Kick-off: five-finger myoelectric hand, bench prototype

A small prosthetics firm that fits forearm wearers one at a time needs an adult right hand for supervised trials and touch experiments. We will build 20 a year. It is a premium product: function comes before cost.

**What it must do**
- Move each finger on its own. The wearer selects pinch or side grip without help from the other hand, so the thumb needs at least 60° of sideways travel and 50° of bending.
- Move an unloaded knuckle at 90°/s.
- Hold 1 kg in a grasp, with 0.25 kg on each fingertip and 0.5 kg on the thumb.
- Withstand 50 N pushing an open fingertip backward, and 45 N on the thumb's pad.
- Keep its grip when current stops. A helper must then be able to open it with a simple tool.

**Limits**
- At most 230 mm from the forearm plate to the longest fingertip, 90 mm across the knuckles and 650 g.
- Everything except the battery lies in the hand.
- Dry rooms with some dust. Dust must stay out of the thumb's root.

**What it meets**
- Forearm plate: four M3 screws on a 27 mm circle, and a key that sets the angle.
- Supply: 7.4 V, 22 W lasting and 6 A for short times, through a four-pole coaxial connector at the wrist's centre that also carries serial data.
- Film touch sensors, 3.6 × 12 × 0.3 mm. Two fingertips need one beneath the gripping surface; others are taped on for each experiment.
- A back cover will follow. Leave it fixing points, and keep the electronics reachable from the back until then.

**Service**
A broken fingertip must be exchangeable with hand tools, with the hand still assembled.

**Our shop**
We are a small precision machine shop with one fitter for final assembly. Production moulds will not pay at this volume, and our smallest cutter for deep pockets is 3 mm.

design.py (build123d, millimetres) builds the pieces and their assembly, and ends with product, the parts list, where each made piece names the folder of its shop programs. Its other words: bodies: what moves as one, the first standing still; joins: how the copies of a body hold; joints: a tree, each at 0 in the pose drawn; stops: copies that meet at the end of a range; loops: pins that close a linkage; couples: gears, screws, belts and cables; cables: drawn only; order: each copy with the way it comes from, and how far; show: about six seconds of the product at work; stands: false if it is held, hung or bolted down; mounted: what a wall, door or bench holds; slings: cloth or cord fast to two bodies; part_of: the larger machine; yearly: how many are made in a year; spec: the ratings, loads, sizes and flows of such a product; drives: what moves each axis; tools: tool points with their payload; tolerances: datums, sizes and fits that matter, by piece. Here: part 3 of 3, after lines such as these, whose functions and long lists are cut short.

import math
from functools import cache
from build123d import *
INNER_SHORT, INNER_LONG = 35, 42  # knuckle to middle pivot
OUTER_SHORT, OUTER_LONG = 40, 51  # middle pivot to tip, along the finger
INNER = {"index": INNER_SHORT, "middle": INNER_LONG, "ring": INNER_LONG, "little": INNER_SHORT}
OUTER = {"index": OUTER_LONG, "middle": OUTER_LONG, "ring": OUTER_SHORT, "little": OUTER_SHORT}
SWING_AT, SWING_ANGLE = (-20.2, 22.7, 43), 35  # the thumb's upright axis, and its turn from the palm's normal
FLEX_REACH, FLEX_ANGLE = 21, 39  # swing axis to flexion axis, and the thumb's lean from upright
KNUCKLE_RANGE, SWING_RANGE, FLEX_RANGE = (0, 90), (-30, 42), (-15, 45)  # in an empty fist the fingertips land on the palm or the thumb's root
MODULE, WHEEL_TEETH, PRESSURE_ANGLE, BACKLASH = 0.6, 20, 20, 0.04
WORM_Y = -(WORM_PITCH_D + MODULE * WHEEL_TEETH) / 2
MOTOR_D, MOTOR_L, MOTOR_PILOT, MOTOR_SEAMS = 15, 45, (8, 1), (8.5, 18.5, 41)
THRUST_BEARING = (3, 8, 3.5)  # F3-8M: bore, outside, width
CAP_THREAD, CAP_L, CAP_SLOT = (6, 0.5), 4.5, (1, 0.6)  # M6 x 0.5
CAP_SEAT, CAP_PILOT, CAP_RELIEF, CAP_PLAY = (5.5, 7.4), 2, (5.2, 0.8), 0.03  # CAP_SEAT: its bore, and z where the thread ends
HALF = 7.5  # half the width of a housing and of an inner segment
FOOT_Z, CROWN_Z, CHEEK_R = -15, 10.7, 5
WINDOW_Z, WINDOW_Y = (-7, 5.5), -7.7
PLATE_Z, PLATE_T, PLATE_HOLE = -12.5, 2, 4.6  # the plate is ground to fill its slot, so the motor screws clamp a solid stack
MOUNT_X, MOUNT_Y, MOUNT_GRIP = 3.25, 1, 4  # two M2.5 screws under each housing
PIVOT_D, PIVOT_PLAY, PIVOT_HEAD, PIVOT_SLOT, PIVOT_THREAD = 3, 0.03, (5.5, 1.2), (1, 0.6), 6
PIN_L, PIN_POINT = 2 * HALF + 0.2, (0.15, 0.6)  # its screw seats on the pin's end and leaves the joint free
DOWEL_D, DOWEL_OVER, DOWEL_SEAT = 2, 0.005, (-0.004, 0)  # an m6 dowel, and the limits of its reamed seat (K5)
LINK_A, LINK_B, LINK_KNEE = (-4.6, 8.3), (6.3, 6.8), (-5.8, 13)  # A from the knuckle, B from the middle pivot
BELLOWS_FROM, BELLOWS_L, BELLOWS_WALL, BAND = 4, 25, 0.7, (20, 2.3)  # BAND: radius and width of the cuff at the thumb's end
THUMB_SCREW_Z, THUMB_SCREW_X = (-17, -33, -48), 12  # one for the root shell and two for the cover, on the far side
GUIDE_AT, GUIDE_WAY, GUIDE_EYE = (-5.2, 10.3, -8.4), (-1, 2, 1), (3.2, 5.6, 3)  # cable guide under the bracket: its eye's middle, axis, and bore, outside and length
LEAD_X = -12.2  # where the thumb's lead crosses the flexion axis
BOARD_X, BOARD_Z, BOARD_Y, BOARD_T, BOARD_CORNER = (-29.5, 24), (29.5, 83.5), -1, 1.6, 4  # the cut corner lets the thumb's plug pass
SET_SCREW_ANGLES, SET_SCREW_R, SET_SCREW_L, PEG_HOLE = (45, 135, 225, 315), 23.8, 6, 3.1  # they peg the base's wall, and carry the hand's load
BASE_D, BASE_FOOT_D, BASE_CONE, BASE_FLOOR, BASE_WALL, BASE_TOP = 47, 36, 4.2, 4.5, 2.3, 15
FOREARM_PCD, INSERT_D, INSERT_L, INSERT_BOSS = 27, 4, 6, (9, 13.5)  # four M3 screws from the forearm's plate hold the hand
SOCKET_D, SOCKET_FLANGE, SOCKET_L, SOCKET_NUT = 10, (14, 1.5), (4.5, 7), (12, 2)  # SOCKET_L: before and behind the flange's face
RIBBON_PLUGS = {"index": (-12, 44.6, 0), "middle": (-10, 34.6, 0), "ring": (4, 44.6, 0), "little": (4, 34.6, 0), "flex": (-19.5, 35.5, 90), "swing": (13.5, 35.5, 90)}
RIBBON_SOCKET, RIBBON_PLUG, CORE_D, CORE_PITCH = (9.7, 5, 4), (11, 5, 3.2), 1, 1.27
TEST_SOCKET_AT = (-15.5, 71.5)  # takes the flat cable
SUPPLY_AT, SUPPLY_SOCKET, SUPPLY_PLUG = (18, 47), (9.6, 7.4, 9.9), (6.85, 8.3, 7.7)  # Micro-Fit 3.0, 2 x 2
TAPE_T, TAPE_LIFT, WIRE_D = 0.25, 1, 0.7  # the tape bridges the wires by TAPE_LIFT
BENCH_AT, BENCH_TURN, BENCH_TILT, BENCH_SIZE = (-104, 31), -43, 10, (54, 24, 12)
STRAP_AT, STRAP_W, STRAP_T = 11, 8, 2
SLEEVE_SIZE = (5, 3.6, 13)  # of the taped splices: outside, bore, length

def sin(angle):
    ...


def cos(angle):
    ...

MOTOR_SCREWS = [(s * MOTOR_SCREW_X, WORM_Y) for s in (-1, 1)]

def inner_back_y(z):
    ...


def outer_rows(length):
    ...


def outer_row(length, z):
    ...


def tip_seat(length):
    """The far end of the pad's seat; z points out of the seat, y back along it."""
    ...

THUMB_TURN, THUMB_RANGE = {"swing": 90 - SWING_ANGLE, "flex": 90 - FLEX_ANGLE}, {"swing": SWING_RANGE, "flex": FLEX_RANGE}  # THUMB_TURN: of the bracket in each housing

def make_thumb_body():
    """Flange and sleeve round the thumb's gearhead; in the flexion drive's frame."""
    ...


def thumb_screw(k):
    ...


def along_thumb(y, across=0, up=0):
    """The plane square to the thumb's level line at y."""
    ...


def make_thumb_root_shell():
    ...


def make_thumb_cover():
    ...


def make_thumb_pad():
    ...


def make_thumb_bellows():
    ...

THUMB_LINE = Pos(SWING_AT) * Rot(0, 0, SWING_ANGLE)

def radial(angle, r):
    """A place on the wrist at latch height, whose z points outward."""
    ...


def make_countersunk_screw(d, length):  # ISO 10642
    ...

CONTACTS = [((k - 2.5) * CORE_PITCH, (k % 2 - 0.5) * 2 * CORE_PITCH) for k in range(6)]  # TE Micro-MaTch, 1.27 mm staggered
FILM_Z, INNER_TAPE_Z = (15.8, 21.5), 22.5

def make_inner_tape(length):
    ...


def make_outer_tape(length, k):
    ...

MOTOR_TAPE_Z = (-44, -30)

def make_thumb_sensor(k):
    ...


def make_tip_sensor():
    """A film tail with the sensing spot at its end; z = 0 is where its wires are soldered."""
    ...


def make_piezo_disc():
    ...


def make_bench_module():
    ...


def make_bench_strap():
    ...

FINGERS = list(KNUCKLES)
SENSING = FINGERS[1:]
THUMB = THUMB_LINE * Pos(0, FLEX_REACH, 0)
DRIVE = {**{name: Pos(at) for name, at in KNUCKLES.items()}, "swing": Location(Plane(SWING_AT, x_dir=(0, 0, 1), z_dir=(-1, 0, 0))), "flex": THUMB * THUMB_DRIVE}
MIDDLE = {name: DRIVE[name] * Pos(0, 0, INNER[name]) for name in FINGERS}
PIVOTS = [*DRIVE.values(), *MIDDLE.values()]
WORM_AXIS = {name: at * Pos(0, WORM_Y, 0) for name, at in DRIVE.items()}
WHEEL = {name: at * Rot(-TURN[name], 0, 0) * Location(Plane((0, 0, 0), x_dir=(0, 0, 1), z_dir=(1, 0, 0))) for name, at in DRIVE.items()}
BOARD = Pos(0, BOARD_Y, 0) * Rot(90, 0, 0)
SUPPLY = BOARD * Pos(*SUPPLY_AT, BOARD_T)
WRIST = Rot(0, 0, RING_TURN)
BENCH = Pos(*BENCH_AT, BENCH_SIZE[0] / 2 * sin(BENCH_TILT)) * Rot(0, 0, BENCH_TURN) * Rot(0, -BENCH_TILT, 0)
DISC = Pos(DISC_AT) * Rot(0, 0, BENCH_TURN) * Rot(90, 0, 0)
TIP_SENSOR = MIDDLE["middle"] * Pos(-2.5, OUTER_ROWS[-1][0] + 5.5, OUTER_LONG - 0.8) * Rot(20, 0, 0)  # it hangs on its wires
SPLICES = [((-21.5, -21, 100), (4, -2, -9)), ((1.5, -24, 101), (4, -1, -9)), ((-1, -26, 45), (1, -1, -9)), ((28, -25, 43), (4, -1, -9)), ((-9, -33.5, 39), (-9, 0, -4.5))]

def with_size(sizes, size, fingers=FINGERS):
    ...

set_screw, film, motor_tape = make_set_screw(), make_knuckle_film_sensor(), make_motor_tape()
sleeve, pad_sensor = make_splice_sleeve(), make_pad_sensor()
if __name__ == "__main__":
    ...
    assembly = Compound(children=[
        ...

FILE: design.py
        DRIVE["flex"] * make_thumb_body(),  # Thumb body-1
        THUMB * make_thumb_root_shell(),  # Thumb root shell-1
        THUMB * make_thumb_cover(),  # Thumb cover-1
        THUMB * make_thumb_pad(),  # Thumb pad-1
        *[THUMB * thumb_screw(k) * make_countersunk_screw(2, 4) for k in range(len(THUMB_SCREW_Z))],  # Thumb cover screw
        THUMB_LINE * Location(along_thumb(BELLOWS_FROM)) * make_thumb_bellows(),  # Thumb bellows-1
        *[DRIVE[name] * film for name in SENSING],  # Knuckle film sensor
        TIP_SENSOR * make_tip_sensor(),  # Tip film sensor-1
        *[MIDDLE[name] * tip_seat(OUTER_SHORT) * pad_sensor for name in with_size(OUTER, OUTER_SHORT)],  # Pad film sensor
        *[DRIVE[name] * make_inner_tape(INNER_LONG) for name in with_size(INNER, INNER_LONG, SENSING)],  # Inner tape long
        DRIVE["little"] * make_inner_tape(INNER_SHORT),  # Inner tape short-1
        MIDDLE["middle"] * make_outer_tape(OUTER_LONG, 0),  # Outer tape long-1
        MIDDLE["middle"] * make_outer_tape(OUTER_LONG, 1),  # Tip tape long-1
        *[MIDDLE[name] * make_outer_tape(OUTER_SHORT, 0) for name in with_size(OUTER, OUTER_SHORT)],  # Outer tape short
        *[MIDDLE[name] * make_outer_tape(OUTER_SHORT, 1) for name in with_size(OUTER, OUTER_SHORT)],  # Tip tape short
        *[DRIVE[name] * motor_tape for name in SENSING],  # Motor tape
        THUMB * make_thumb_sensor(0),  # Upper thumb sensor-1
        THUMB * make_thumb_sensor(1),  # Lower thumb sensor-1
        BENCH * make_bench_module(),  # Bench module-1
        BENCH * Pos(STRAP_AT, 0, 0) * make_bench_strap(),  # Bench strap-1
        DISC * make_piezo_disc(),  # Piezo disc-1
        *[Location(Plane(at, z_dir=along)) * sleeve for at, along in SPLICES],  # Splice sleeve
    ])


# ================================================================ the product
def point(frame, x=0, y=0, z=0):
    return [round(v, 3) for v in (frame * Pos(x, y, z)).position]


def way(frame, x=0, y=0, z=0):
    return [round(v, 5) for v in ((frame * Pos(x, y, z)).position - frame.position).normalized()]


def copies(piece, *numbers):
    return [f"{piece}-{n}" for n in numbers]


def sized(piece, sizes, name, fingers=FINGERS):
    """The copy of a piece that comes long and short, on that finger."""
    return f"{piece} {'long' if sizes[name] == max(sizes.values()) else 'short'}-{with_size(sizes, sizes[name], fingers).index(name) + 1}"


def made(folder, material, finish, **more):
    return {"folder": folder, "material": material, "finish": finish, **more}


def tape(size):
    return {"bought": f"cloth tape {size}", "material": "fabric", "finish": "black fabric", "grams": 0.1}


ALLOY, BLUE_GREY, GREY = "aluminium 6061-T6", "#62768a anodised aluminium", "#5f6162 plastic"
MOTOR = "Faulhaber 1524 SR coreless DC motor 6 V 1.7 W with IEH2 encoder and 15 mm planetary gearbox 28:1"
pieces = {
    "Wrist base": made("wrist_base", "PA12", "#484a4b plastic"),
    "Wrist ring": made("wrist_ring", ALLOY, "#c4c1ba anodised aluminium"),
    "Wrist neck": made("wrist_neck", ALLOY, "aluminium"),
    "Palm chassis": made("palm_chassis", "aluminium 7075-T6", "aluminium"),
    "Knuckle beam": made("knuckle_beam", "aluminium 7075-T6", "aluminium"),
    "Palm shell": made("palm_shell", "PA12", GREY),
    "Knuckle shell": made("knuckle_shell", "PA12", GREY),
    "Palm pad": made("palm_pad", "rubber NBR", "#5f6162 rubber"),
    "Main board": made("main_board", "FR4", "#17502f plastic"),
    "Knuckle housing": made("knuckle_housing", "aluminium 7075-T6", BLUE_GREY,
                            threads=[{"male": False, "d": CAP_THREAD[0], "pitch": CAP_THREAD[1], "from": [0, WORM_Y, CROWN_Z], "to": [0, WORM_Y, CAP_SEAT[1]]}]),
    "Thrust plate": made("thrust_plate", "stainless steel 304", "stainless steel"),
    "Worm": made("worm", "case-hardening steel 16MnCr5", "blackened steel"),
    "Worm wheel": made("worm_wheel", "alloy steel 42CrMo4", "blackened steel"),
    "Worm cap with thread lock": made("worm_cap", "phosphor bronze", "bronze",
                                      threads=[{"male": True, "d": CAP_THREAD[0], "pitch": CAP_THREAD[1], "from": [0, 0, CAP_L], "to": [0, 0, CAP_PILOT + CAP_RELIEF[1]]}]),
    "Worm bush": made("worm_bush", "phosphor bronze", "bronze"),
    "Pivot bush": made("pivot_bush", "nickel silver", "nickel"),
    "Pivot pin": made("pivot_pin", "stainless steel 303", "stainless steel", threads=[{"male": False, "d": 2, "pitch": 0.4, "from": [0, 0, PIN_L], "to": [0, 0, PIN_L - PIVOT_THREAD]}]),
    **{f"Finger inner segment {size}": made(f"inner_segment_{size}", "aluminium 7075-T6", BLUE_GREY) for size in ("short", "long")},
    **{f"Finger outer segment {size}": made(f"outer_segment_{size}", "PA12", GREY) for size in ("short", "long")},
    **{f"Coupling link {size}": made(f"coupling_link_{size}", "alloy steel 42CrMo4", "nickel") for size in ("short", "long")},
    **{f"Grip pad {size}": made(f"grip_pad_{size}", "rubber NBR", "#5f6162 rubber") for size in ("short", "long")},
    **{f"Pad plate {size}": made(f"pad_plate_{size}", "stainless steel 304", "stainless steel") for size in ("short", "long")},
    **{f"Fingertip pad {size}": made(f"fingertip_pad_{size}", "rubber NBR", "#5f6162 rubber") for size in ("short", "long")},
    "Thumb base": made("thumb_base", ALLOY, "aluminium"),
    "Swing bracket": made("swing_bracket", "aluminium 7075-T6", "aluminium"),
    "Cable guide": made("cable_guide", "PA12", GREY),
    "Thumb body": made("thumb_body", ALLOY, "aluminium"),
    "Thumb root shell": made("thumb_root_shell", "PA12", GREY),
    "Thumb cover": made("thumb_cover", "PA12", GREY),
    "Thumb pad": made("thumb_pad", "rubber NBR", "#5f6162 rubber"),
    "Thumb bellows": made("thumb_bellows", "silicone", "#58595b rubber", flexible=True),
    # The gearmotor is a version made to order, with a long shaft and two tapped holes in its face
    "Gearmotor": {"bought": MOTOR, "finish": "black paint", "material": "steel", "grams": 22.5,
                  "threads": [{"male": False, "d": 1.6, "pitch": 0.35, "from": [x, 0, 0], "to": [x, 0, -5.5]} for x, _ in MOTOR_SCREWS]},
    "Gearmotor shaft": {"bought": MOTOR, "finish": "steel", "material": "steel", "grams": 1.5},
    **{f"Thrust bearing {part}": {"bought": "thrust ball bearing F3-8M, 3 x 8 x 3.5", "finish": "steel", "material": "steel", "grams": g} for part, g in (("seat", 0.3), ("race", 0.6))},

    "Wrist socket": {"bought": "coaxial wrist socket, 4 poles, 6 A, M10 x 0.75", "finish": "nickel", "material": "brass", "grams": 5,
                     "threads": [{"male": True, "d": SOCKET_D, "pitch": 0.75, "from": [0, 0, -SOCKET_L[0]], "to": [0, 0, 0]}]},
    "Socket nut": {"bought": "thin panel nut M10x0.75, hexagon 12, 2 thick, brass", "finish": "nickel", "material": "brass", "grams": 0.88,
                   "threads": [{"male": False, "d": SOCKET_D, "pitch": 0.75, "from": [0, 0, 0], "to": [0, 0, SOCKET_NUT[1]]}]},
    "Forearm insert": {"bought": "INSERT M3x6", "finish": "brass"},
    # Every screw is set with medium thread lock.
    "Wrist set screw": {"bought": "ISO4026 M3x6", "finish": "blackened steel"},
    "Chassis screw": {"bought": "ISO4762 M3x12"},
    "Neck screw": {"bought": "ISO4762 M3x8"},
    "Frame screw": {"bought": "ISO10642 M2.5x8"},
    "Shell screw": {"bought": "ISO4762 M2.5x6"},
    "Housing screw": {"bought": "ISO4762 M2.5x10"},
    "Long housing screw": {"bought": "ISO4762 M2.5x16"},
    "Motor screw": {"bought": "ISO4762 M1.6x12", "finish": "zinc steel"},
    "Guide screw": {"bought": "ISO7045 M2x5"},
    "Board screw": {"bought": "ISO7045 M2x5"},
    "Pivot screw with thread lock": {"bought": "ISO7045 M2x5"},
    "Thumb cover screw": {"bought": "ISO10642 M2x4"},
    "Wheel pin": {"bought": "slotted spring pin ISO 8752 2 x 8, heavy duty, 2.82 kN", "finish": "oiled spring steel", "material": "spring steel", "grams": 0.12, "flexible": True},
    "Stirrup dowel": {"bought": "hardened dowel pin 2 m6 x 16, steel, ISO 8734", "material": "hardened steel, 60 HRC", "finish": "ground steel", "grams": 0.39},
    "Link dowel": {"bought": "grooved pin ISO 8742 2 x 8, third-length centre grooves, alloy steel hardened to 45 HRC", "finish": "steel", "material": "hardened steel, 45 HRC", "grams": 0.2},
    "Ribbon socket": {"bought": "TE Micro-MaTch 215079-6 board socket, 6 ways, 1.5 A, keyed", "finish": "#d8281c plastic", "material": "PBT", "grams": 0.4},
    "Ribbon plug": {"bought": "TE Micro-MaTch 215083-6 ribbon plug, 6 ways, 1.5 A, keyed", "finish": "#e8301f plastic", "material": "PBT", "grams": 0.4},
    "Supply socket": {"bought": "Molex Micro-Fit 3.0 header 43045-0412, 4 ways, 8 A, keyed", "finish": "black plastic", "material": "PA6", "grams": 1},
    "Supply plug": {"bought": "Molex Micro-Fit 3.0 plug 43025-0400, 4 ways, 8 A, keyed", "finish": "black plastic", "material": "PA6", "grams": 1},
    "Knuckle film sensor": {"bought": "polyimide film flex sensor, self-adhesive", "finish": "#c98f12 plastic", "material": "PET", "grams": 0.1, "flexible": True},
    **{f"{place} film sensor": {"bought": "polyimide film force sensor, 3.6 x 12", "finish": "#d9a514 plastic", "material": "PET", "grams": 0.05, "flexible": True} for place in ("Tip", "Pad")},
    **{f"{place} thumb sensor": {"bought": f"film force sensor on black cloth tape, {size}", "finish": "black fabric", "material": "fabric", "grams": 0.1} for place, size in (("Upper", "8 x 8"), ("Lower", "8 x 12"))},
    "Inner tape long": tape("11 x 24"), "Inner tape short": tape("8 x 24"), "Outer tape long": tape("7 x 24"), "Outer tape short": tape("7 x 23"),
    "Tip tape long": tape("6 x 22"), "Tip tape short": tape("6 x 21"), "Motor tape": tape("14 x 27"),
    "Bench module": {"bought": "sensor read-out module 3.7 V with cell and radio, in shrink wrap", "finish": "#74716f plastic", "material": "PVC", "grams": 22},
    "Bench strap": {"bought": "braided elastic tie 8 x 2", "finish": "black fabric", "material": "fabric", "grams": 1},
    "Splice sleeve": tape("13 x 40, wound on a splice"),
    "Piezo disc": {"bought": "piezo disc sensor 14 mm with leads", "finish": "brass", "material": "brass", "grams": 0.5},
}

X, Y, Z = (1, 0, 0), (0, 1, 0), (0, 0, 1)
OPEN_PUSH, THUMB_PUSH = 50, 45  # newtons that an open fingertip and the thumb's pad are rated to hold
bodies = {"palm": [], "thumb bracket": ["Swing bracket-1", "Cable guide-1", "Guide screw-1", "Thumb bellows-1"],
          "thumb": ["Thumb body-1", "Thumb root shell-1", "Thumb cover-1", "Thumb pad-1", *copies("Thumb cover screw", 1, 2, 3), "Upper thumb sensor-1", "Lower thumb sensor-1"]}
joins, joints, loops, couples, drives, tools, stops, loads, steps = [], [], [], [], [], [], [], [], {}


def put(names, frame, direction, travel):
    return {"put": [names] if isinstance(names, str) else names, "from": way(frame, *direction), "travel": travel}


def pivot(k):
    """Steps that fit the pin and the screw of pivot k."""
    return [put(f"Pivot pin-{k}", PIVOTS[k - 1], (-1, 0, 0), 17), put(f"Pivot screw with thread lock-{k}", PIVOTS[k - 1], X, 6)]


def bushes(k, seat):
    """Steps that press the two bushes of pivot k into seat."""
    joins.extend([f"Pivot bush-{n}", seat, "press"] for n in (2 * k - 1, 2 * k))
    return [put(f"Pivot bush-{2 * k - 1}", PIVOTS[k - 1], (-1, 0, 0), 4), put(f"Pivot bush-{2 * k}", PIVOTS[k - 1], X, 4)]


def wheel_into(k, name, tongue):
    """Steps that pin wheel k into its tongue. A slave pin in the pivot's bore centres it meanwhile, and is pushed out by the pivot pin."""
    pins = copies("Wheel pin", 2 * k - 1, 2 * k)
    joins.extend([pin, seat, "press"] for pin in pins for seat in (tongue, f"Worm wheel-{k}"))
    return [put(f"Worm wheel-{k}", WHEEL[name], (-1, 0, 0), 13), put(pins, WHEEL[name], Z, 12)]


def mount_screws(name):
    k = [other for other in DRIVE if other != "little"].index(name) + 1 if name != "little" else 1
    return copies("Long housing screw" if name == "little" else "Housing screw", 2 * k - 1, 2 * k)


# Each drive: 5.8 mN m per A, 28:1 at 77 %, 20:1 at 44 % (MoS2 grease, friction 0.08, journals counted): 0.55 N m at 0.5 A and 1.1 N m at 1 A; 96 degrees a second free, 50 at the rated torque.
# Closing thrust goes into the thrust bearing and opening thrust into the cap, so a drive opens at full current: 125 N mm at the worm, where 85 free the hardest grip.
# Worm (60 HRC) and wheel (50 HRC) are lapped as a pair and slide at 0.1 m/s. Their flanks bear along lines, with 870 MPa at most at rated torque and 1230 at the peak.
# The wheel is pinned both ways, so the worm closes, opens and holds each digit. Nothing in the drive is meant to part: its two pins shear at 18 N m.
# First to break is the link's seat in the nylon outer segment, at 45 N nearly straight and 65 N or more from 20 degrees; that segment is changed with the hand whole.
# The controller keeps 5.6 mm for the bellows' eight walls: it allows full flexion up to 10 degrees of swing, 36 degrees at 25, and 22 at 42.
# To home, each finger opens on to its stops at 0.15 A, where it also parks with its play taken up; the thumb's drives run on to the bracket's lugs.
for k, (name, at) in enumerate(DRIVE.items(), 1):
    finger = name in FINGERS
    carrier = "thumb" if name == "flex" else "palm"
    tongue = f"{name} inner" if finger else "thumb bracket"
    joint = f"{name} knuckle" if finger else f"thumb {name}"
    housing, cap, bush = f"Knuckle housing-{k}", f"Worm cap with thread lock-{k}", f"Worm bush-{k}"
    bodies[carrier] += [housing, cap, bush, f"Thrust plate-{k}", f"Gearmotor-{k}", f"Thrust bearing seat-{k}", *mount_screws(name),
                        *[f"{piece}-{n}" for piece in ("Motor screw", "Pivot bush") for n in (2 * k - 1, 2 * k)]]
    bodies.setdefault(tongue, []).extend([f"Worm wheel-{k}", *copies("Wheel pin", 2 * k - 1, 2 * k), f"Pivot pin-{k}", f"Pivot screw with thread lock-{k}"])
    bodies[f"{name} worm"] = [f"Worm-{k}", f"Gearmotor shaft-{k}", f"Thrust bearing race-{k}"]
    joins += [[bush, housing, "press"], [cap, housing, "glue"]]
    on, moves = (tongue, carrier) if name == "flex" else (carrier, tongue)
    joints.append({"name": joint, "type": "hinge", "on": on, "moves": moves, "at": point(at), "axis": way(at, 1 if name == "flex" else -1), "range": THUMB_RANGE.get(name, KNUCKLE_RANGE)})
    joints.append({"name": f"{name} worm", "type": "hinge", "on": carrier, "moves": f"{name} worm", "at": point(WORM_AXIS[name]), "axis": way(at, *Z)})
    couples.append({"follows": f"{name} worm", "drive": joint, "ratio": -WHEEL_TEETH, "between": [f"Worm-{k}", f"Worm wheel-{k}"]})
    drives.append({"joint": joint, "by": [f"Gearmotor-{k}", f"Gearmotor shaft-{k}"], "rated": 0.55, "peak": 1.1, "speed": 90})
    steps[name] = [{"put": [housing]}, *bushes(k, housing),
                   put(f"Worm-{k}", at, (0, -1, 0), 13),
                   put([f"Thrust bearing seat-{k}", f"Thrust bearing race-{k}"], at, (0, 0, -1), 9),
                   put(f"Thrust plate-{k}", at, (0, -1, 0), 13), put(bush, at, (0, 0, -1), 6), put(cap, at, Z, 7),
                   put([f"Gearmotor-{k}", f"Gearmotor shaft-{k}"], at, (0, 0, -1), 25),
                   put(copies("Motor screw", 2 * k - 1, 2 * k), at, Z, 30)]

for k, name in enumerate(FINGERS, 1):
    at, middle, p = DRIVE[name], MIDDLE[name], len(DRIVE) + k
    inner, plate, pad, link = (sized(piece, INNER, name) for piece in ("Finger inner segment", "Pad plate", "Grip pad", "Coupling link"))
    outer, tip_pad = (sized(piece, OUTER, name) for piece in ("Finger outer segment", "Fingertip pad"))
    film = [f"Pad film sensor-{k - 2}"] * (OUTER[name] == OUTER_SHORT)
    bodies["palm"].append(f"Stirrup dowel-{k}")
    bodies[f"{name} inner"] += [inner, plate, pad, *copies("Pivot bush", 2 * p - 1, 2 * p)]
    bodies[f"{name} outer"] = [outer, tip_pad, *film, f"Pivot pin-{p}", f"Pivot screw with thread lock-{p}"]
    bodies[f"{name} link"] = [link, f"Link dowel-{k}"]
    joins += [[plate, inner, "glue"], [pad, plate, "glue"], *[[copy, outer, "glue"] for copy in (tip_pad, *film)],
              [f"Link dowel-{k}", link, "press"], [f"Stirrup dowel-{k}", f"Knuckle housing-{k}", "press"]]
    joints += [{"name": f"{name} middle joint", "type": "hinge", "on": f"{name} inner", "moves": f"{name} outer", "at": point(middle), "axis": [-1, 0, 0]},
               {"name": f"{name} link", "type": "hinge", "on": "palm", "moves": f"{name} link", "at": point(at, 0, *LINK_A), "axis": [-1, 0, 0]}]
    loops.append({"between": [f"{name} link", f"{name} outer"], "at": point(middle, 0, *LINK_B), "axis": [1, 0, 0]})
    stops += [{"joint": f"{name} knuckle", "at": KNUCKLE_RANGE[0], "between": pair} for pair in ([inner, f"Knuckle housing-{k}"], [outer, inner])]
    tip = outer_row(OUTER[name], OUTER[name] - 7)
    tools.append({"on": tip_pad, "at": point(middle, 0, tip[2] - 0.5, tip[3]), "payload_kg": 0.25})
    loads.append({"on": outer, "newtons": OPEN_PUSH, "way": [0, -1, 0], "at": tools[-1]["at"]})
    seat = middle * tip_seat(OUTER[name])
    steps[name] += [{"group": f"{name} finger", "steps": [
        {"put": [inner]}, *bushes(p, inner), put(link, at, (0, -1, -4), 46), *wheel_into(k, name, inner),
        {"group": f"{name} tip", "steps": [{"put": [outer]}, *[put(copy, seat, Z, 9) for copy in (*film, tip_pad)]]},
        put(f"@{name} tip", at, Z, 18), put(f"Link dowel-{k}", at, (-1, 0, 0), 12), *pivot(p), put(plate, at, Y, 3), put(pad, at, Y, 3)]},
        put(f"@{name} finger", at, Y, 16), *pivot(k), put(f"Stirrup dowel-{k}", at, (-1, 0, 0), 17)]
tools.append({"on": "Thumb pad-1", "at": point(THUMB, 0, 41, 61), "payload_kg": 0.5})
loads.append({"on": "Thumb pad-1", "newtons": THUMB_PUSH, "way": way(THUMB, 0, cos(FLEX_ANGLE), -sin(FLEX_ANGLE)), "at": tools[-1]["at"]})

WORLD, sticking = Location(), []
for k, name in enumerate(SENSING, 1):
    inner, outer = sized("Finger inner segment", INNER, name), sized("Finger outer segment", OUTER, name)
    stuck = [(f"Knuckle film sensor-{k}", inner, f"{name} inner"), (sized("Inner tape", INNER, name, SENSING), inner, f"{name} inner"),
             (sized("Outer tape", OUTER, name, SENSING), outer, f"{name} outer"), (sized("Tip tape", OUTER, name, SENSING), outer, f"{name} outer"),
             (f"Motor tape-{k}", f"Gearmotor-{k + 1}", "palm")]
    for copy, under, body in stuck:
        bodies[body].append(copy)
        joins.append([copy, under, "glue"])
        sticking.append(put(copy, WORLD, (0, -1, 0), 14))
bodies["middle outer"].append("Tip film sensor-1")
sticking.append(put("Tip film sensor-1", WORLD, Y, 8))

joins += [["Wrist base-1", "Wrist ring-1", "snap"], ["Thumb pad-1", "Thumb cover-1", "glue"], ["Palm pad-1", "Palm shell-1", "glue"], ["Bench strap-1", "Bench module-1", "tie"],
          ["Upper thumb sensor-1", "Thumb cover-1", "glue"], ["Lower thumb sensor-1", "Thumb cover-1", "glue"],
          *[[insert, "Wrist base-1", "press"] for insert in copies("Forearm insert", 1, 2, 3, 4)],
          ["Supply socket-1", "Main board-1", "solder"], ["Supply plug-1", "Supply socket-1", "press"],
          *[[f"Ribbon socket-{k}", "Main board-1", "solder"] for k in range(1, 7)], *[[f"Ribbon plug-{k}", f"Ribbon socket-{k}", "press"] for k in range(1, 7)]]

DOWNWARD, BACKWARD, SWING, FLEX = (0, 0, -1), (0, -1, 0), DRIVE["swing"], DRIVE["flex"]
order = [
    {"put": ["Palm chassis-1"]},
    {"group": "swing drive", "steps": [
        *steps["swing"],
        {"group": "bracket", "steps": [{"put": ["Swing bracket-1"]}, *wheel_into(5, "swing", "Swing bracket-1"), *wheel_into(6, "flex", "Swing bracket-1")]},
        put("@bracket", SWING, Y, 14), *pivot(5), put("Thumb base-1", SWING, Y, 22), put(mount_screws("swing"), SWING, DOWNWARD, 15)]},
    put("@swing drive", WORLD, Y, 10), put(copies("Frame screw", 4, 5), WORLD, BACKWARD, 9),
    {"group": "board", "steps": [{"put": ["Main board-1"]}, put([*copies("Ribbon socket", *range(1, 7)), "Supply socket-1"], WORLD, BACKWARD, 5)]},
    put("@board", WORLD, BACKWARD, 6), put(copies("Board screw", 1, 2, 3, 4), WORLD, BACKWARD, 6),
    {"group": "fingers", "steps": [{"put": ["Knuckle beam-1"]}, *[step for name in FINGERS for step in (
        {"group": name, "steps": steps[name]}, put(f"@{name}", WORLD, Z, 60), put(mount_screws(name), WORLD, DOWNWARD, 22))]]},
    put("@fingers", WORLD, BACKWARD, 25), put(copies("Frame screw", 1, 2, 3), WORLD, Y, 9),
    put("Wrist neck-1", WORLD, DOWNWARD, 6), put("Wrist ring-1", WORLD, DOWNWARD, 6), put([*copies("Chassis screw", 1, 2), *copies("Neck screw", 1, 2)], WORLD, DOWNWARD, 26),
    {"group": "base", "steps": [{"put": ["Wrist base-1"]}, put(copies("Forearm insert", 1, 2, 3, 4), WORLD, DOWNWARD, 8),
                                put("Wrist socket-1", WORLD, Z, 16), put("Socket nut-1", WORLD, DOWNWARD, 5)]},
    put("@base", WORLD, DOWNWARD, 9), *[put(f"Wrist set screw-{k}", WRIST * radial(angle, 0), Z, 5) for k, angle in enumerate(SET_SCREW_ANGLES, 1)],
    put([*copies("Ribbon plug", 1, 2, 3, 4, 6), "Supply plug-1"], WORLD, BACKWARD, 15),
    {"put": ["Palm shell-1"], "path": [[0, 19, 0], [-30 * sin(SWING_ANGLE), 30 * cos(SWING_ANGLE), 0]]},
    put("Knuckle shell-1", WORLD, Y, 20), put(copies("Shell screw", *range(1, 6)), WORLD, Y, 22), put("Palm pad-1", WORLD, Y, 3),
    put("Cable guide-1", WORLD, DOWNWARD, 8), put("Guide screw-1", WORLD, DOWNWARD, 8),
    # The flexion motor's plug goes through the thumb body's sleeve ahead of the motor, then through the palm shell's mouth and past the chassis' cut corner to the board.
    {"group": "flexion drive", "steps": [*steps["flex"], put("Thumb body-1", FLEX, DOWNWARD, 46), put(mount_screws("flex"), FLEX, DOWNWARD, 12)]},
    put("@flexion drive", FLEX, BACKWARD, 15), *pivot(6), put("Ribbon plug-5", WORLD, BACKWARD, 15),
    put("Thumb root shell-1", FLEX, DOWNWARD, 75), put("Thumb cover screw-1", FLEX, X, 10),
    {"put": ["Thumb bellows-1"], "in_place": "opened"},  # it is whole, and is stretched over the root shell on to its bead; its lip is tucked into the palm shell
    put("Thumb cover-1", FLEX, DOWNWARD, 36), put(copies("Thumb cover screw", 2, 3), FLEX, X, 6), put("Thumb pad-1", THUMB, (0, -1, 1), 10),
    *sticking, put(["Upper thumb sensor-1", "Lower thumb sensor-1"], THUMB, (-1, 0, 0), 14),
    put("Bench module-1", WORLD, Z, 20), {"put": ["Bench strap-1"], "in_place": "tied"}, put("Piezo disc-1", DISC, Z, 10),
    {"put": copies("Splice sleeve", *range(1, len(SPLICES) + 1)), "in_place": "wound"},
]

# Supply: 7.4 V from the forearm's pack, 3 A with all drives at rated torque and 6 A at their limit, through the wrist socket, two AWG 22 wires and the supply plug;
#   two more wires carry the serial link. Behind the 7 A fuse the supply feeds three DRV8847 double bridges, whose 0.1 ohm shunts trip them at 1.5 A, above the stall current of 1.3 A;
#   the controller reads the shunts and sets the duty to hold each motor's mean to 1 A and 6 V; regulators give 5 V (90 mA) to the encoders and 3.3 V (60 mA) to the controller.
# Motors and encoders: thumb flexion and index on U2, middle and little on U3, ring and thumb swing on U4; each by a six-core ribbon
#   (motor -, motor +, ground, 5 V, channels B and A) from its tail to its red plug. There are no brakes: the worms must hold, which takes finer teeth than these.
# Stop: the switch on the board pulls the bridges' sleep line low, which cuts all six drives; the wearer's stop is the switch of the forearm's pack.
#   Without power a grip is opened by a screwdriver in the slot of each worm's shaft.
# Film sensors and piezo disc: pairs of wires to the bench module, which has its own cell; a flat cable joins it to the board's test socket.
# Thumb flexion lead: a fine-stranded silicone ribbon, flat in the thumb's channel and at its plug, and slit into loose cores across both joints. The cable guide holds it between two loops:
#   38.5 mm across the flexion axis, for a span of 35 to 36.3 mm and bends of R10 or more; 34 mm under the swing pivot, for a span of 19.5 to 30.5 mm and bends of R5 or more.
def cable(d, finish, stops):
    """A cable through stops (body, point) or (body, point, direction); without a direction it runs smoothly from neighbour to neighbour."""
    at = [Vector(stop[1]) for stop in stops]
    legs = [(b - a).normalized() for a, b in zip(at, at[1:])]
    ways = [Vector(stop[2]) if len(stop) > 2 else a + b for stop, a, b in zip(stops, [legs[0], *legs], [*legs, legs[-1]])]
    return {"d": d, "finish": finish, "through": [[stop[0], [round(v, 2) for v in p], [round(v, 3) for v in w.normalized()]] for stop, p, w in zip(stops, at, ways)]}


def shifted(stops, offset):
    """Stops (body, point, the way across the cores) with or without a direction, moved across."""
    return [(body, Vector(p) + Vector(across).normalized() * offset, across, *more) for body, p, across, *more in stops]


def core(stops, offset):
    return [(body, p, *more) for body, p, _, *more in shifted(stops, offset)]


def strands(d, finishes, stops, pitch=None):
    """Cores side by side."""
    return [cable(d, finish, core(stops, (k - (len(finishes) - 1) / 2) * (pitch or d * 1.08))) for k, finish in enumerate(finishes)]


RIBBON_CORES = ["#c8453c plastic", *["#bdb8ac plastic"] * 5]


def ribbon(*stops):
    return strands(CORE_D, RIBBON_CORES, stops, CORE_PITCH)


def slit_ribbon(start, middle, end):
    """A ribbon that is flat at both ends; between them it is slit into loose cores, which pass stops (body, point, direction) as a round bundle."""
    place = lambda p, along, angle: point(Location(Plane(p, x_dir=Vector(Z).cross(Vector(along)), z_dir=along)) * Rot(0, 0, angle), 0, 1.05 * CORE_D)
    return [cable(CORE_D, finish, [*core(start, x), *[(body, place(p, along, angle), along) for body, p, along in middle], *core(end, x)])
            for finish, (x, _), angle in zip(RIBBON_CORES, CONTACTS, (180, 120, 240, 60, 300, 0))]


def into_plug(name, side_, direction):
    """Where a ribbon enters its plug: at the top (0, 1) or at a side (1, 0) or (-1, 0)."""
    x, z, _ = RIBBON_PLUGS[name]
    reach = RIBBON_PLUG[1] / 2
    return "palm", (x + side_[0] * reach, BOARD_Y - BOARD_T - RIBBON_SOCKET[2] - RIBBON_PLUG[2] / 2, z + side_[1] * reach), X if side_[1] else (0, 0, -1), direction


def tail(name, x=0, y=0, z=0):
    return point(WORM_AXIS[name], x, y, FOOT_Z - MOTOR_L + z)


WHITE, PURPLE, ROUND_THUMB = "#f0eee6 plastic", "#8f7fd0 plastic", way(FLEX, *Y)
cables = [
    # The index ribbon bows between the first two motor tails, with slack for its plug to come off the socket.
    *ribbon(("palm", tail("index", 4.5, -5.5, 4.5), (2, 1, -8), (7, -1, -3)), ("palm", (-14, -13.5, 53), (9, 0, -8), (5, 8, -2)), into_plug("index", (0, 1), (0.3, 0.4, -1))),
    *ribbon(("palm", tail("middle", 1, 1.5), X, DOWNWARD), ("palm", (-7.5, -12.3, 44), X), into_plug("middle", (0, 1), (-0.2, 0.55, -1))),
    *ribbon(("palm", tail("ring", -3, 2.5), X, (-0.9, 0.4, -1)), into_plug("ring", (0, 1), (-0.9, 0.5, -1))),
    *ribbon(("palm", tail("little", -1.5, -3), (1, 0, 0), (-0.5, -0.3, -1)), ("palm", (23, -13, 38.5), (0.2, -0.2, -1)), ("palm", (13, -14, 39.5), (0.3, 0, -1)),
            into_plug("little", (0, 1), (-1, 0.9, -0.6))),
    *ribbon(("palm", tail("swing", -5.5, -5, 2.5), (0.5, 0, -1), (-0.1, -1, -0.2)), ("palm", (34, -2, 35.5), DOWNWARD), ("palm", (26, -7.6, 35.3), DOWNWARD), into_plug("swing", (1, 0), (-1, 0, 0))),
    *slit_ribbon([("thumb", tail("flex", -2.6), ROUND_THUMB, way(FLEX, *DOWNWARD)), ("thumb", tail("flex", -5.95, 0, -3.35), ROUND_THUMB, way(FLEX, -1)),
                  ("thumb", tail("flex", -9.3), ROUND_THUMB, way(FLEX, *Z)), ("thumb", tail("flex", -9.3, 0, 38), ROUND_THUMB, way(FLEX, *Z))],
                 [*[("thumb bracket", point(THUMB_LINE, *p), -Vector(way(THUMB_LINE, *along))) for p, along in (((LEAD_X, FLEX_REACH, 0), (-2, 9, 4)), (GUIDE_AT, GUIDE_WAY))],
                  ("palm", (-21.3, 19.5, 29.8), (1, -9, -1)), ("palm", (-25.5, 11.5, 32), (-7, -5, 4))],
                 [("palm", (-32, 3, 35.5), Z, BACKWARD), ("palm", (-31.6, -2, 35.5), Z), ("palm", (-27, -7.8, 35.5), Z), (*into_plug("flex", (-1, 0), X)[:2], Z, X)]),
    *strands(1.4, ["red plastic", "black plastic", PURPLE, WHITE], [
        ("palm", point(SUPPLY, 0, 0, SUPPLY_SOCKET[2] + SUPPLY_PLUG[2]), X, BACKWARD), ("palm", (17.5, -23, 42.5), X, DOWNWARD), ("palm", (13, -19, 33), X), ("palm", (4, -11, 30.8), X),
        ("palm", (0.5, -7, 27), X), ("palm", (0, -3, 19), X), ("palm", (0, -1, BASE_FLOOR + SOCKET_L[1]), X, DOWNWARD)]),
]


def splice(k, across):
    """Stops at both ends of a taped splice."""
    at, along = Vector(SPLICES[k][0]), Vector(SPLICES[k][1]).normalized()
    across = Vector(across) - along * along.dot(Vector(across))
    return [("palm", at + along * s * SLEEVE_SIZE[2] / 2, across, along) for s in (-1, 1)]


def bench(end, y, z):
    return "palm", point(BENCH, end * BENCH_SIZE[0] / 2, y, z), Z, way(BENCH, -end)


def down_the_finger(name):
    """Stops of the tip sensor's wires, from the tip to the knuckle."""
    outer, inner, length, lie = f"{name} outer", f"{name} inner", OUTER[name], WIRE_D / 2 + 0.25
    back = lambda z, more=0: (outer, point(MIDDLE[name], 0, outer_row(length, z)[0] - lie - more, z), X)
    low = lambda z, more=0: (inner, point(DRIVE[name], 0, inner_back_y(z) - lie - more, z), X)
    tip = outer_rows(length)[-1][0]
    end = (point(TIP_SENSOR, 0, 0, -1), X, way(TIP_SENSOR, *Z)) if name == "middle" else (point(MIDDLE[name] * tip_seat(length)), X, Z)
    return [(outer, *end), (outer, point(MIDDLE[name], -0.5, tip - 1.5 * (name != "middle"), length + (2 if name == "middle" else 1.2)), X), back(length - 3, 0.9), back(length - 7, 0.25),
            back(length - 11, 0.15), back(23), back(15), (outer, point(MIDDLE[name], -6, -11, 8), X), (inner, point(MIDDLE[name], -6, -16, 0), X),
            (*low(min(INNER[name] - 4.5, 34)), (0, 0.1, -1)), low(INNER_TAPE_Z), (*low(FILM_Z[0] + 2, 0.2), (0, -0.2, -1))]


def down_the_motor(name):
    return [("palm", point(WORM_AXIS[name], 0, -MOTOR_D / 2 - WIRE_D / 2 - 0.3, z), X, DOWNWARD) for z in (MOTOR_TAPE_Z[1] + 1, MOTOR_TAPE_Z[0] - 1)]


def free(across, *points):
    return [("palm", p, across) for p in points]


HARNESS = {
    "middle": [*free(Y, (-14, -25, 126), (-25, -28.5, 121), (-29, -25.5, 113)), *splice(0, X), *free(X, (-13, -25.5, 89)), *down_the_motor("middle"),
               *free(X, (-4, -26, 60)), *splice(2, X), *free(X, (8, -30, 33), (14, -31, 23), (16, -33, 9), (8, -43, 1.5)),
               *free(Y, (-18, -46, 1.5), (-44, -33, 1.5), (-56, -20, 12), (-66, -4, 13)), bench(1, -5, 4)],
    "ring": [*free(Y, (6, -22, 129), (-4, -33, 124), (-6, -31, 114)), *splice(1, X), *free(X, (9, -24.5, 89)), *down_the_motor("ring"), *free(X, (20, -25, 58)), *splice(3, X),
             *free(X, (36, -27, 27), (38, -29, 11), (24, -44, 1.5)), *free(Y, (-8, -53, 1.5), (-44, -40, 1.5), (-64, -12, 3)), bench(1, 0, 4)],
    "little": [*free(X, (31, -13, 121), (23, -23, 118), (16, -29, 108), (19, -27, 96), (29, -18.5, 87)), *down_the_motor("little"), *free(Z, (35, -20, 56), (29, -29, 55), (14, -31, 50)), *splice(4, Z),
               *free(Z, (-33, -32, 27), (-50, -26, 20), (-66, -2, 19)), bench(1, 5, 8)],
}
for name, route in HARNESS.items():
    finger = down_the_finger(name)
    cables += strands(WIRE_D, [WHITE, WHITE], finger + shifted(route, WIRE_D * 1.08))
    start = (f"{name} inner", point(DRIVE[name], -2.4, inner_back_y(FILM_Z[0]) - 0.5, FILM_Z[0] + 3), X, (0, -0.3, -1))
    cables += strands(WIRE_D, [WHITE, PURPLE if name != "middle" else WHITE], [start, *shifted(route, -WIRE_D * 1.08)])
THUMB_WIRES = {(-11.7, 45, 27): [(-71, 66, 58), (-85, 68, 49), (-103, 68, 32), (-123, 72, 26), (-141, 76, 15), (-127, 67, 3)],
               (-12, 34, 16): [(-70, 60, 56), (-83, 60, 43), (-102, 62, 30), (-120, 68, 23), (-138, 73, 14), (-128, 66, 5)]}
for k, (start, points) in enumerate(THUMB_WIRES.items()):
    cables += strands(WIRE_D, [WHITE, WHITE], [("thumb", point(THUMB, *start), Z, way(THUMB, -1, 0, -0.5)), *free(Y, *points), bench(-1, 9 * k - 5, 4)])
cables += strands(0.9, ["red plastic", "black plastic"], [("palm", point(DISC, 0, 0, 0.3), way(DISC, 1), DOWNWARD), ("palm", point(DISC, 0, -5, 0.9), way(DISC, 1)),
                                                           ("palm", (-73, 3, 21), way(DISC, 1)), bench(1, -9, 9)])
cables += strands(WIRE_D, [WHITE] * 4, [("palm", point(BOARD, TEST_SOCKET_AT[0], TEST_SOCKET_AT[1] - 2.6, BOARD_T + 1.2), X, (0, 0, -1)), ("palm", (-16, -5.6, 64), (1, 0, -1)),
                                        *free(Z, (-16.4, -11, 61.5), (-16.6, -19, 63), (-11, -27, 68), (7, -28, 76), (19, -25, 75), (18, -28, 62), (9, -35, 44), (-11, -38, 32),
                                              (-34, -34, 23), (-52, -25, 16)), bench(1, 9, 5)])
for k, colour in enumerate(("#e0c030", "#2f8f5a", "#d8402f", "#e08a2f", "#2f55c0", "#e0c030")):  # jumpers between the module's two headers
    cables.append(cable(1.4, f"{colour} plastic", [bench(1, 3 * k - 8, 6)[:2] + (way(BENCH, 1),), ("palm", point(BENCH, 44 + 2 * k, 2 * k - 12, 2 * (k % 3))),
                                                   ("palm", point(BENCH, 56 + 2 * k, k - 14, 11 + 1.5 * k)), ("palm", point(BENCH, 44 + k, k - 12, 19 + (k % 3) * 2)),
                                                   ("palm", point(BENCH, 31, 2 * k - 8, 20)), ("palm", point(BENCH, 22, 3 * k - 8, BENCH_SIZE[2]), way(BENCH, 0, 0, -1))]))
for k, colour in enumerate((WHITE, PURPLE, WHITE, "black plastic", WHITE, WHITE, PURPLE, WHITE)):  # spare leads, looped back to the module
    y, reach, rise = 2.6 * k - 9, 40 + 4 * (5 * k % 6), 17 + 2.5 * (3 * k % 7)
    cables.append(cable(WIRE_D, colour, [bench(-1, y, 8)[:2] + (way(BENCH, -1),), *[("palm", point(BENCH, *p)) for p in (
        (4 - reach, 1.8 * y, 9 + k % 3), (-reach, 1.5 * y, rise), (14 - reach, -y, rise + 5), (2 * k - 22, -y, rise + 1))],
        ("palm", point(BENCH, 3 * k - 18, -y, BENCH_SIZE[2]), way(BENCH, 0, 0, -1))]))

product = {
    "name": "Five-finger myoelectric prosthetic robot hand, bench prototype",
    "yearly": 20,
    "part_of": "forearm prosthesis", "stands": False, "mounted": ["Wrist base-1"],
    "pieces": pieces, "bodies": bodies, "joins": joins, "joints": joints, "loops": loops, "couples": couples, "drives": drives, "tools": tools, "stops": stops,
    "slings": [["Thumb bellows-1", "palm", "thumb"]],
    "cables": cables, "order": order,
    # The stirrup's dowel is 0.002 to 0.012 tight: it holds with 400 N or more, and leaves 310 MPa or less round its seat.
    # The thrust plates are ground to the measured slots of their lot, 0.01 loose at most.
    "tolerances": {"Knuckle housing": {"general": "ISO 2768-fH", "datums": [[0, MOUNT_Y, FOOT_Z], [THRUST_BEARING[1] / 2, WORM_Y, FOOT_Z + 1], [HALF, 0, WINDOW_Z[0]]],
                                       "features": [{"at": [0, *LINK_A], "d": DOWEL_D, "size": DOWEL_SEAT}, *[{"at": [0, WORM_Y - 5, z], "place": 0.02} for z in (PLATE_Z, PLATE_Z + PLATE_T)]]},
                   "Thrust plate": {"general": "ISO 2768-mK", "datums": [[0, WORM_Y - 5, 0]], "features": [{"at": [0, WORM_Y - 5, PLATE_T], "place": 0.005}]}},
    "show": [{"move": {"thumb swing": 30}, "seconds": 0.7},
             {"move": {"index knuckle": 36, "middle knuckle": 41, "thumb flex": 13}, "seconds": 0.9},
             {"move": {"index knuckle": 0, "middle knuckle": 0, "thumb flex": 0}, "seconds": 0.8},
             {"move": {"thumb swing": -25}, "seconds": 0.8},
             {"move": {"index knuckle": 55, "middle knuckle": 62, "ring knuckle": 76, "little knuckle": 80}, "seconds": 1.1},
             {"move": {"thumb flex": 36}, "seconds": 0.6},
             {"move": {"index knuckle": 0, "middle knuckle": 0, "ring knuckle": 0, "little knuckle": 0, "thumb flex": 0, "thumb swing": 0}, "seconds": 1.2}],
    "spec": {"grams": 545, "volts": 7.4, "watts": 22, "mates": [["Wrist base-1", f"PCD {FOREARM_PCD}"]], "loads": loads},
}
